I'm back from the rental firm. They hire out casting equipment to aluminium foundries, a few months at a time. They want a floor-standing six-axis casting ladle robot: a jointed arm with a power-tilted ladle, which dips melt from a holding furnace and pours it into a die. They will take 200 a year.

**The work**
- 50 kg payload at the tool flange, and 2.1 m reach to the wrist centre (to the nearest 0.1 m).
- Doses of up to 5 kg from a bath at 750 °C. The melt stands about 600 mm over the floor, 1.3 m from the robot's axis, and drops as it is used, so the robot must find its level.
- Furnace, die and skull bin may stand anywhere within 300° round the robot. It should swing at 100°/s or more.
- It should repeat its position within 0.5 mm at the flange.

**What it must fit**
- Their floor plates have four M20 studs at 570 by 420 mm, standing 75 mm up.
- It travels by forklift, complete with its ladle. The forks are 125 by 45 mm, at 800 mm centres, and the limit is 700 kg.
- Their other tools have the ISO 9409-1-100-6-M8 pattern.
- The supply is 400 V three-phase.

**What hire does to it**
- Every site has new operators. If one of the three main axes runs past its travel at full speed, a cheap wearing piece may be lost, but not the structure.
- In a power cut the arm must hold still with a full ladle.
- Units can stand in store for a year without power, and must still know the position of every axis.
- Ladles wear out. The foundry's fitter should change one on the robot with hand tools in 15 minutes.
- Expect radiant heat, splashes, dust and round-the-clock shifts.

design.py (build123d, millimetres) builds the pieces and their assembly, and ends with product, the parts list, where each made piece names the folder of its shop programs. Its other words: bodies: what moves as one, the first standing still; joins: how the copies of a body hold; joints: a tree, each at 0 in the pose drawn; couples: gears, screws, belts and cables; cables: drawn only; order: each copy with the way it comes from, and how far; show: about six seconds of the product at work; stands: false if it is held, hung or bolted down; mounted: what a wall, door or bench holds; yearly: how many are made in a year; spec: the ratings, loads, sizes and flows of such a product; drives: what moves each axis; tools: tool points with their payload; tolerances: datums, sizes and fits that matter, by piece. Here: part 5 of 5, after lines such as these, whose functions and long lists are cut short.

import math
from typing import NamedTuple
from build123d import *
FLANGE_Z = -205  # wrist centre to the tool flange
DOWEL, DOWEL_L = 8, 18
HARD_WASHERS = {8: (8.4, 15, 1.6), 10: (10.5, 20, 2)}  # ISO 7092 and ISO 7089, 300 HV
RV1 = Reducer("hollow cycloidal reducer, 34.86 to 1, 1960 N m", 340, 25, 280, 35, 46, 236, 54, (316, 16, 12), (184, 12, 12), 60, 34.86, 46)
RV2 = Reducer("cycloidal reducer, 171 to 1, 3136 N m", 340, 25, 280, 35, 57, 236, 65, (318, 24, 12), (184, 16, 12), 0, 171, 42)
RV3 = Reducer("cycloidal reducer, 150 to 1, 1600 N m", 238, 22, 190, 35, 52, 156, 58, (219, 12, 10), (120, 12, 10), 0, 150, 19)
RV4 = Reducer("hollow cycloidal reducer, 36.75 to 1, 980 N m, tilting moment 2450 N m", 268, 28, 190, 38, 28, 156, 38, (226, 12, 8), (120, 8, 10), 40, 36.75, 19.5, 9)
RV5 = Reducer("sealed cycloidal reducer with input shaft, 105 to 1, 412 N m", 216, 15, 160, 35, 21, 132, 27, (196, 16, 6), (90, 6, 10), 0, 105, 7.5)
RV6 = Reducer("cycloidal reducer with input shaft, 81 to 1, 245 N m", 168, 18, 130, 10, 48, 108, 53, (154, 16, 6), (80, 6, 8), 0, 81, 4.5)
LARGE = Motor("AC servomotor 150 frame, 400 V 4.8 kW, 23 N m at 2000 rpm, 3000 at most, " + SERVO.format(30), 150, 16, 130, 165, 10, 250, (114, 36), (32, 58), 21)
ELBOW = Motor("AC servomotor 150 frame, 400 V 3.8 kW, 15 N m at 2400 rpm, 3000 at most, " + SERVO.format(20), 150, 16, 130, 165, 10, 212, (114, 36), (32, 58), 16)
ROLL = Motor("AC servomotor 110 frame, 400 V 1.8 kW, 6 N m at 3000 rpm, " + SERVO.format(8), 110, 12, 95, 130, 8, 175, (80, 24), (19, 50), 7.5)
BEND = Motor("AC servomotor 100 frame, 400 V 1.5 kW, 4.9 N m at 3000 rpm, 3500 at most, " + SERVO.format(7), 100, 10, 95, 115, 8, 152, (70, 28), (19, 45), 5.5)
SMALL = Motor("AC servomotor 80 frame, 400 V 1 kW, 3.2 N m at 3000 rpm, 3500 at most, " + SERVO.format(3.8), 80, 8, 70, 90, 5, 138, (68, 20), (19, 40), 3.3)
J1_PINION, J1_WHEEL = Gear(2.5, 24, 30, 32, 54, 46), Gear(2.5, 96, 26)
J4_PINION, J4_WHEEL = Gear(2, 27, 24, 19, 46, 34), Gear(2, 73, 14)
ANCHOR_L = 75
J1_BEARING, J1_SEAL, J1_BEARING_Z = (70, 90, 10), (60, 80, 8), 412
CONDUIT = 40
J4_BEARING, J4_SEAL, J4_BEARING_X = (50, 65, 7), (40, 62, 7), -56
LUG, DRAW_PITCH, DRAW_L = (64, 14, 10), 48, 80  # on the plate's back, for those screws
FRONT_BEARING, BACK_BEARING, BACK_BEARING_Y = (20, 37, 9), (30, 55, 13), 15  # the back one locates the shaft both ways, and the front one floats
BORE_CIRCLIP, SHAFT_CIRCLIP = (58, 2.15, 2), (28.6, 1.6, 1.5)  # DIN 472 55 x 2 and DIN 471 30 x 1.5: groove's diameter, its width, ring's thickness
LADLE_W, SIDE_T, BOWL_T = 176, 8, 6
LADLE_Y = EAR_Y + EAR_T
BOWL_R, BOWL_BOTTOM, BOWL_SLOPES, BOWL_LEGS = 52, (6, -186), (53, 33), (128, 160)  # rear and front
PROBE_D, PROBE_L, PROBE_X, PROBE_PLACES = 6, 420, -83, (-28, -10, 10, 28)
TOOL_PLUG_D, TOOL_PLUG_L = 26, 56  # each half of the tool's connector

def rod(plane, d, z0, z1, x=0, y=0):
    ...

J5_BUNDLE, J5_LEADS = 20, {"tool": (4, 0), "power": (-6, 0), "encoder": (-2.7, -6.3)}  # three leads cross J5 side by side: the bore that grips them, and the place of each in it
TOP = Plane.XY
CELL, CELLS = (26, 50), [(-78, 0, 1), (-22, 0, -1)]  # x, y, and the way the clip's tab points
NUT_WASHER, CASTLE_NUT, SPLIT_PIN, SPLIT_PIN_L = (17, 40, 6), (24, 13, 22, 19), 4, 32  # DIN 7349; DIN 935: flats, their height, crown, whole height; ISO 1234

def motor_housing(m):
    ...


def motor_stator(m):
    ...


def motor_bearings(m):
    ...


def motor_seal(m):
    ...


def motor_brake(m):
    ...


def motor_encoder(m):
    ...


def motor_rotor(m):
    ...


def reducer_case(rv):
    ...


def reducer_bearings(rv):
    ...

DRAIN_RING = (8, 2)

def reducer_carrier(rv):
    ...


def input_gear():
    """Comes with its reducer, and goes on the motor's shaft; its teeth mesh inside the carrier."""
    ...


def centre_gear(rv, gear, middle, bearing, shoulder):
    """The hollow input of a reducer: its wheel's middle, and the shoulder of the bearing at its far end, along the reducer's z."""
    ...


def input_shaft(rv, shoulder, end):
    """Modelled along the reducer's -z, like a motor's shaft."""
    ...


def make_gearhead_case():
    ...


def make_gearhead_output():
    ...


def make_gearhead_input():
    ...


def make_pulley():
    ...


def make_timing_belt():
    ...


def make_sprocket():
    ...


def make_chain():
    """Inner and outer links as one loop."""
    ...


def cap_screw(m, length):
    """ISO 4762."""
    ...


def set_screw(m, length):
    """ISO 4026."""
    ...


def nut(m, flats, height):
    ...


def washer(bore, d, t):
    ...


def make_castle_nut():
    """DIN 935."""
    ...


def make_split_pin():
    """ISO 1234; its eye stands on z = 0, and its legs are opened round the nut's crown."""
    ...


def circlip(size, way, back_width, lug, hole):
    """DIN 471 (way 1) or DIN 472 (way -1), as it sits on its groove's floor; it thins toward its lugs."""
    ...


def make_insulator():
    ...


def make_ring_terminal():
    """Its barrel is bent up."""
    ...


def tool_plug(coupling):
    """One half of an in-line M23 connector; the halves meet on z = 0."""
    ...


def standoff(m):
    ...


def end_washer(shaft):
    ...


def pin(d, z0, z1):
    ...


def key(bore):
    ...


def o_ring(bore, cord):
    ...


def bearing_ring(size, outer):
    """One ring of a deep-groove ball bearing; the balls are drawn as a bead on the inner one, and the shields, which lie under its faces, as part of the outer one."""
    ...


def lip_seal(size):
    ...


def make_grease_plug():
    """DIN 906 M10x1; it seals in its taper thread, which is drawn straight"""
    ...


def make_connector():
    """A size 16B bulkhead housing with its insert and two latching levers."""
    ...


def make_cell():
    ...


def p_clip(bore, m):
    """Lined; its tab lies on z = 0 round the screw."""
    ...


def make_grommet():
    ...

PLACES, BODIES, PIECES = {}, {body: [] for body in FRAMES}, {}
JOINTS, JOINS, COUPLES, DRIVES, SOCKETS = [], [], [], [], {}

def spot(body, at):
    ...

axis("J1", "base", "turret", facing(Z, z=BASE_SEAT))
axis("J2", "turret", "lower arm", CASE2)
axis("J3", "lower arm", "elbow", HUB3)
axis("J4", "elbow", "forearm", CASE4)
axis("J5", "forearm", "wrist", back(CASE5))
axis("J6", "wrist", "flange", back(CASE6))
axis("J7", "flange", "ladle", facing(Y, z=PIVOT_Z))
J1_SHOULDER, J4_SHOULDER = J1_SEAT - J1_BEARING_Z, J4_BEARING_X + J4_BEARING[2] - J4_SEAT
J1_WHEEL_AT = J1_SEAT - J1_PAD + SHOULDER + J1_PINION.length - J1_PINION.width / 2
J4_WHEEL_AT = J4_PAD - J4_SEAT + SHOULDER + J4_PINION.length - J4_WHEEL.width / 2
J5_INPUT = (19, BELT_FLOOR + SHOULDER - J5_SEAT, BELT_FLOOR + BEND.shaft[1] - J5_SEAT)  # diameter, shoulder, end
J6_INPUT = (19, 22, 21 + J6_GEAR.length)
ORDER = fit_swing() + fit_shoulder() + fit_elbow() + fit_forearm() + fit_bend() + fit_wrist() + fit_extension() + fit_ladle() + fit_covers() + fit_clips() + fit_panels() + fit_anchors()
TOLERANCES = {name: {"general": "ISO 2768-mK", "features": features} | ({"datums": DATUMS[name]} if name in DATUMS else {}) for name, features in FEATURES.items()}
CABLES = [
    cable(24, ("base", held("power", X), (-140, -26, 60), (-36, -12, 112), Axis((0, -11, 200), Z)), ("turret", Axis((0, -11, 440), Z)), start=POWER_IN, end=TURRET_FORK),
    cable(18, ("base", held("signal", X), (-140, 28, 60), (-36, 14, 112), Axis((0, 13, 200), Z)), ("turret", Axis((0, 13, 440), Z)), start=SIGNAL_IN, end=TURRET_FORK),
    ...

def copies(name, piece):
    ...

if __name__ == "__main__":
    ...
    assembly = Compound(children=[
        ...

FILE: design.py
        *copies("J1 reducer case", reducer_case(RV1)),  # J1 reducer case
        *copies("J1 reducer bearings", reducer_bearings(RV1)),  # J1 reducer bearings
        *copies("J1 reducer carrier", reducer_carrier(RV1)),  # J1 reducer carrier

        *copies("J1 reducer input", centre_gear(RV1, J1_WHEEL, J1_WHEEL_AT, J1_BEARING, J1_SHOULDER)),  # J1 reducer input
        *copies("Large motor housing", motor_housing(LARGE)),  # Large motor housing
        *copies("Large motor stator", motor_stator(LARGE)),  # Large motor stator
        *copies("Large motor bearings", motor_bearings(LARGE)),  # Large motor bearings
        *copies("Large motor seal", motor_seal(LARGE)),  # Large motor seal
        *copies("Large motor brake", motor_brake(LARGE)),  # Large motor brake
        *copies("Large motor encoder", motor_encoder(LARGE)),  # Large motor encoder
        *copies("Large motor rotor", motor_rotor(LARGE)),  # Large motor rotor
        *copies("Bearing 6814 outer", bearing_ring(J1_BEARING, True)),  # Bearing 6814 outer
        *copies("Bearing 6814 inner", bearing_ring(J1_BEARING, False)),  # Bearing 6814 inner
        *copies("O-ring 284x3", o_ring(284, 3)),  # O-ring 284x3
        *copies("O-ring 8x2", o_ring(*DRAIN_RING)),  # O-ring 8x2
        *copies("Dowel", pin(DOWEL, 0, DOWEL_L)),  # Dowel
        *copies("Lip seal 60x80", lip_seal(J1_SEAL)),  # Lip seal 60x80
        *copies("O-ring 132x2", o_ring(132, 2)),  # O-ring 132x2
        *copies("End washer 40", end_washer(32)),  # End washer 40
        *copies("Key 10x8", key(32)),  # Key 10x8
        *copies("Grease plug", make_grease_plug()),  # Grease plug
        *copies("J2 reducer case", reducer_case(RV2)),  # J2 reducer case
        *copies("J2 reducer bearings", reducer_bearings(RV2)),  # J2 reducer bearings
        *copies("J2 reducer carrier", reducer_carrier(RV2)),  # J2 reducer carrier
        *copies("J2 reducer input", input_gear()),  # J2 reducer input
        *copies("Elbow motor housing", motor_housing(ELBOW)),  # Elbow motor housing
        *copies("Elbow motor stator", motor_stator(ELBOW)),  # Elbow motor stator
        *copies("Elbow motor bearings", motor_bearings(ELBOW)),  # Elbow motor bearings
        *copies("Elbow motor seal", motor_seal(ELBOW)),  # Elbow motor seal
        *copies("Elbow motor brake", motor_brake(ELBOW)),  # Elbow motor brake
        *copies("Elbow motor encoder", motor_encoder(ELBOW)),  # Elbow motor encoder
        *copies("Elbow motor rotor", motor_rotor(ELBOW)),  # Elbow motor rotor
        *copies("J3 reducer case", reducer_case(RV3)),  # J3 reducer case
        *copies("J3 reducer bearings", reducer_bearings(RV3)),  # J3 reducer bearings
        *copies("J3 reducer carrier", reducer_carrier(RV3)),  # J3 reducer carrier
        *copies("J3 reducer input", input_gear()),  # J3 reducer input
        *copies("O-ring 194x3", o_ring(194, 3)),  # O-ring 194x3
        *copies("J4 reducer case", reducer_case(RV4)),  # J4 reducer case
        *copies("J4 reducer bearings", reducer_bearings(RV4)),  # J4 reducer bearings
        *copies("J4 reducer carrier", reducer_carrier(RV4)),  # J4 reducer carrier
        *copies("J4 reducer input", centre_gear(RV4, J4_WHEEL, J4_WHEEL_AT, J4_BEARING, J4_SHOULDER)),  # J4 reducer input
        *copies("Roll motor housing", motor_housing(ROLL)),  # Roll motor housing
        *copies("Roll motor stator", motor_stator(ROLL)),  # Roll motor stator
        *copies("Roll motor bearings", motor_bearings(ROLL)),  # Roll motor bearings
        *copies("Roll motor seal", motor_seal(ROLL)),  # Roll motor seal
        *copies("Roll motor brake", motor_brake(ROLL)),  # Roll motor brake
        *copies("Roll motor encoder", motor_encoder(ROLL)),  # Roll motor encoder
        *copies("Roll motor rotor", motor_rotor(ROLL)),  # Roll motor rotor
        *copies("Bearing 6810 outer", bearing_ring(J4_BEARING, True)),  # Bearing 6810 outer
        *copies("Bearing 6810 inner", bearing_ring(J4_BEARING, False)),  # Bearing 6810 inner
        *copies("Lip seal 40x62", lip_seal(J4_SEAL)),  # Lip seal 40x62
        *copies("O-ring 97x2", o_ring(97, 2)),  # O-ring 97x2
        *copies("End washer 25", end_washer(19)),  # End washer 25
        *copies("Key 6x6", key(19)),  # Key 6x6
        *copies("Washer M6", washer(6.4, 12, 1.6)),  # Washer M6
        *copies("Washer M8", washer(*HARD_WASHERS[8])),  # Washer M8
        *copies("Washer M10", washer(*HARD_WASHERS[10])),  # Washer M10
        *copies("Painted washer M10", washer(*HARD_WASHERS[10])),  # Painted washer M10
        *copies("J5 reducer case", reducer_case(RV5)),  # J5 reducer case
        *copies("J5 reducer bearings", reducer_bearings(RV5)),  # J5 reducer bearings
        *copies("J5 reducer carrier", reducer_carrier(RV5)),  # J5 reducer carrier
        *copies("J5 reducer input", input_shaft(RV5, *J5_INPUT[1:])),  # J5 reducer input
        *copies("Bend motor housing", motor_housing(BEND)),  # Bend motor housing
        *copies("Bend motor stator", motor_stator(BEND)),  # Bend motor stator
        *copies("Bend motor bearings", motor_bearings(BEND)),  # Bend motor bearings
        *copies("Bend motor seal", motor_seal(BEND)),  # Bend motor seal
        *copies("Bend motor brake", motor_brake(BEND)),  # Bend motor brake
        *copies("Bend motor encoder", motor_encoder(BEND)),  # Bend motor encoder
        *copies("Bend motor rotor", motor_rotor(BEND)),  # Bend motor rotor
        *copies("Pulley", make_pulley()),  # Pulley
        *copies("Timing belt", make_timing_belt()),  # Timing belt
        *copies("O-ring 164x2", o_ring(164, 2)),  # O-ring 164x2
        *copies("J6 reducer case", reducer_case(RV6)),  # J6 reducer case
        *copies("J6 reducer bearings", reducer_bearings(RV6)),  # J6 reducer bearings
        *copies("J6 reducer carrier", reducer_carrier(RV6)),  # J6 reducer carrier
        *copies("J6 reducer input", input_shaft(RV6, *J6_INPUT[1:])),  # J6 reducer input
        *copies("Small motor housing", motor_housing(SMALL)),  # Small motor housing
        *copies("Small motor stator", motor_stator(SMALL)),  # Small motor stator
        *copies("Small motor bearings", motor_bearings(SMALL)),  # Small motor bearings
        *copies("Small motor seal", motor_seal(SMALL)),  # Small motor seal
        *copies("Small motor brake", motor_brake(SMALL)),  # Small motor brake
        *copies("Small motor encoder", motor_encoder(SMALL)),  # Small motor encoder
        *copies("Small motor rotor", motor_rotor(SMALL)),  # Small motor rotor
        *copies("O-ring 134x2", o_ring(134, 2)),  # O-ring 134x2
        *copies("O-ring 72x2", o_ring(72, 2)),  # O-ring 72x2
        *copies("Bearing 6006 outer", bearing_ring(BACK_BEARING, True)),  # Bearing 6006 outer
        *copies("Bearing 6006 inner", bearing_ring(BACK_BEARING, False)),  # Bearing 6006 inner
        *copies("Sprocket", make_sprocket()),  # Sprocket
        *copies("Key 8x7", key(25)),  # Key 8x7
        *copies("Shaft circlip", circlip(SHAFT_CIRCLIP, 1, 3.5, 5, 2)),  # Shaft circlip
        *copies("Bore circlip", circlip(BORE_CIRCLIP, -1, 5, 6.8, 2.5)),  # Bore circlip
        *copies("Gearhead case", make_gearhead_case()),  # Gearhead case
        *copies("Gearhead output", make_gearhead_output()),  # Gearhead output
        *copies("Gearhead input", make_gearhead_input()),  # Gearhead input
        *copies("Chain", make_chain()),  # Chain
        *copies("Bearing 6904 outer", bearing_ring(FRONT_BEARING, True)),  # Bearing 6904 outer
        *copies("Bearing 6904 inner", bearing_ring(FRONT_BEARING, False)),  # Bearing 6904 inner
        *copies("Grommet", make_grommet()),  # Grommet
        *copies("Washer M16", washer(*NUT_WASHER)),  # Washer M16
        *copies("Castle nut", make_castle_nut()),  # Castle nut
        *copies("Split pin", make_split_pin()),  # Split pin
        *copies("Probe", pin(PROBE_D, -PROBE_L, 0)),  # Probe
        *copies("Insulator", make_insulator()),  # Insulator
        *copies("Stainless washer M6", washer(6.4, 12, 1.6)),  # Stainless washer M6
        *copies("Stainless nut M6", nut(6, 10, 5.2)),  # Stainless nut M6
        *copies("Ring terminal", make_ring_terminal()),  # Ring terminal
        *copies("Tool socket", tool_plug(0)),  # Tool socket
        *copies("Tool plug", tool_plug(0.5)),  # Tool plug
        *copies("Cable clip 24", p_clip(24, 6)),  # Cable clip 24
        *copies("Cable clip 18", p_clip(18, 6)),  # Cable clip 18
        *copies("Cable clip 40", p_clip(CONDUIT, 6)),  # Cable clip 40
        *copies("Cable clip 22", p_clip(22, 6)),  # Cable clip 22
        *copies("Cable clip 28", p_clip(28, 6)),  # Cable clip 28
        *copies("Cable clip 20", p_clip(J5_BUNDLE, 6)),  # Cable clip 20
        *copies("Cable clip 12", p_clip(12, 5)),  # Cable clip 12
        *copies("Cable clip 26", p_clip(TOOL_PLUG_D, 5)),  # Cable clip 26
        *copies("Cable clip 6", p_clip(6, 5)),  # Cable clip 6
        *copies("Power connector", make_connector()),  # Power connector
        *copies("Signal connector", make_connector()),  # Signal connector
        *copies("Nut M6", nut(6, 10, 5.2)),  # Nut M6
        *copies("Standoff M3", standoff(3)),  # Standoff M3
        *copies("Standoff M5", standoff(5)),  # Standoff M5
        *copies("Cell", make_cell()),  # Cell
        *copies("Cell clip", p_clip(CELL[0], 5)),  # Cell clip
        *copies("Anchor stud", rod(TOP, 20, 0, ANCHOR_L)),  # Anchor stud
        *copies("Washer M20", washer(21, 37, 3)),  # Washer M20
        *copies("Nut M20", nut(20, 30, 18)),  # Nut M20
        *copies("Screw M8x20 with thread lock", cap_screw(8, 20)),  # Screw M8x20 with thread lock
        *copies("Screw M12x45", cap_screw(12, 45)),  # Screw M12x45
        *copies("Screw M12x45 with thread lock", cap_screw(12, 45)),  # Screw M12x45 with thread lock
        *copies("Screw M10x30 with thread lock", cap_screw(10, 30)),  # Screw M10x30 with thread lock
        *copies("Screw M8x45 with thread lock", cap_screw(8, 45)),  # Screw M8x45 with thread lock
        *copies("Screw M10x35 with thread lock", cap_screw(10, 35)),  # Screw M10x35 with thread lock
        *copies("Screw M10x40", cap_screw(10, 40)),  # Screw M10x40
        *copies("Screw M5x20 with thread lock", cap_screw(5, 20)),  # Screw M5x20 with thread lock
        *copies("Screw M8x35", cap_screw(8, 35)),  # Screw M8x35
        *copies("Screw M6x20", cap_screw(6, 20)),  # Screw M6x20
        *copies("Screw M10x40 with thread lock", cap_screw(10, 40)),  # Screw M10x40 with thread lock
        *copies("Screw M8x25 with thread lock", cap_screw(8, 25)),  # Screw M8x25 with thread lock
        *copies("Painted screw M10x40 with thread lock", cap_screw(10, 40)),  # Painted screw M10x40 with thread lock
        *copies("Painted screw M6x30", cap_screw(6, 30)),  # Painted screw M6x30
        *copies("Screw M6x20 with thread lock", cap_screw(6, 20)),  # Screw M6x20 with thread lock
        *copies("Screw M5x12 with thread lock", cap_screw(5, 12)),  # Screw M5x12 with thread lock
        *copies("Screw M4x8 with thread lock", cap_screw(4, 8)),  # Screw M4x8 with thread lock
        *copies("Screw M5x16 with thread lock", cap_screw(5, 16)),  # Screw M5x16 with thread lock
        *copies("Screw M8x40 with thread lock", cap_screw(8, 40)),  # Screw M8x40 with thread lock
        *copies("Set screw M6x8", set_screw(6, 8)),  # Set screw M6x8
        *copies("Screw M6x25 with thread lock", cap_screw(6, 25)),  # Screw M6x25 with thread lock
        *copies("Screw M5x16", cap_screw(5, 16)),  # Screw M5x16
        *copies("Screw M5x35 with thread lock", cap_screw(5, 35)),  # Screw M5x35 with thread lock
        *copies("Screw M10x25 with thread lock", cap_screw(10, 25)),  # Screw M10x25 with thread lock
        *copies("Screw M5x10 with thread lock", cap_screw(5, 10)),  # Screw M5x10 with thread lock
        *copies("Screw M12x25 with thread lock", cap_screw(12, 25)),  # Screw M12x25 with thread lock
        *copies("Screw M6x12 with thread lock", cap_screw(6, 12)),  # Screw M6x12 with thread lock
        *copies("Screw M4x10", cap_screw(4, 10)),  # Screw M4x10
        *copies("Screw M6x12", cap_screw(6, 12)),  # Screw M6x12
        *copies("Screw M3x8", cap_screw(3, 8)),  # Screw M3x8
        *copies("Screw M5x8", cap_screw(5, 8)),  # Screw M5x8
        *copies("Screw M6x80 with thread lock", cap_screw(6, DRAW_L)),  # Screw M6x80 with thread lock
        *copies("Zinc screw M6x20", cap_screw(6, 20)),  # Zinc screw M6x20
        *copies("Zinc screw M6x12", cap_screw(6, 12)),  # Zinc screw M6x12
        *copies("Zinc screw M5x10 with thread lock", cap_screw(5, 10)),  # Zinc screw M5x10 with thread lock
    ])

product = {
    "name": "Six-axis casting ladle robot",
    "yearly": 200,
    "pieces": PIECES,
    "bodies": BODIES,
    "joins": JOINS,
    "joints": JOINTS,
    "couples": COUPLES,
    "drives": DRIVES,
    "tools": [{"on": "Ladle bowl-1", "at": spot("ladle", (BOWL_BOTTOM[0], LADLE_Y + LADLE_W / 2, BOWL_BOTTOM[1] + BOWL_R)), "payload_kg": 5},
              {"on": "Tool flange-1", "at": spot("flange", (0, 0, FLANGE_Z)), "payload_kg": 13}],
    "cables": CABLES,
    "tolerances": TOLERANCES,
    "order": ORDER,
    "show": [{"move": {"J1": -20, "J2": 45, "J3": -78, "J5": 44, "J6": -12}, "seconds": 1},  # over the furnace, with the tool plumb; it stays plumb until the ladle is empty
             {"move": {"J2": 35, "J3": -48, "J5": 24, "J7": 35}, "seconds": 0.7},
             {"move": {"J7": -6}, "seconds": 0.7},  # turn back: the lip leaves the melt with the dose
             {"move": {"J2": 45, "J3": -78, "J5": 44}, "seconds": 0.9},  # lift
             {"move": {"J1": 18, "J2": 48, "J3": -80, "J5": 43, "J6": 0}, "seconds": 2},  # carry it level to the die
             {"move": {"J7": 85}, "seconds": 1.5},  # pour
             {"move": {"J1": 40, "J2": 30, "J3": -45, "J4": 30, "J5": -10, "J6": 60, "J7": 50}, "seconds": 0.7},  # swing the empty ladle aside, over the skull bin
             {"move": {"J1": 0, "J2": 0, "J3": 0, "J4": 0, "J5": 0, "J6": 0, "J7": 0}, "seconds": 0.9}],
    "stands": False,
    "mounted": ["Base-1", *[f"Anchor stud-{k}" for k in range(1, 5)]],  # the floor holds the studs, and their nuts hold the base
    "spec": {"grams": 546000, "volts": 400, "mates": [["Tool flange-1", "PCD 100"]]},
}
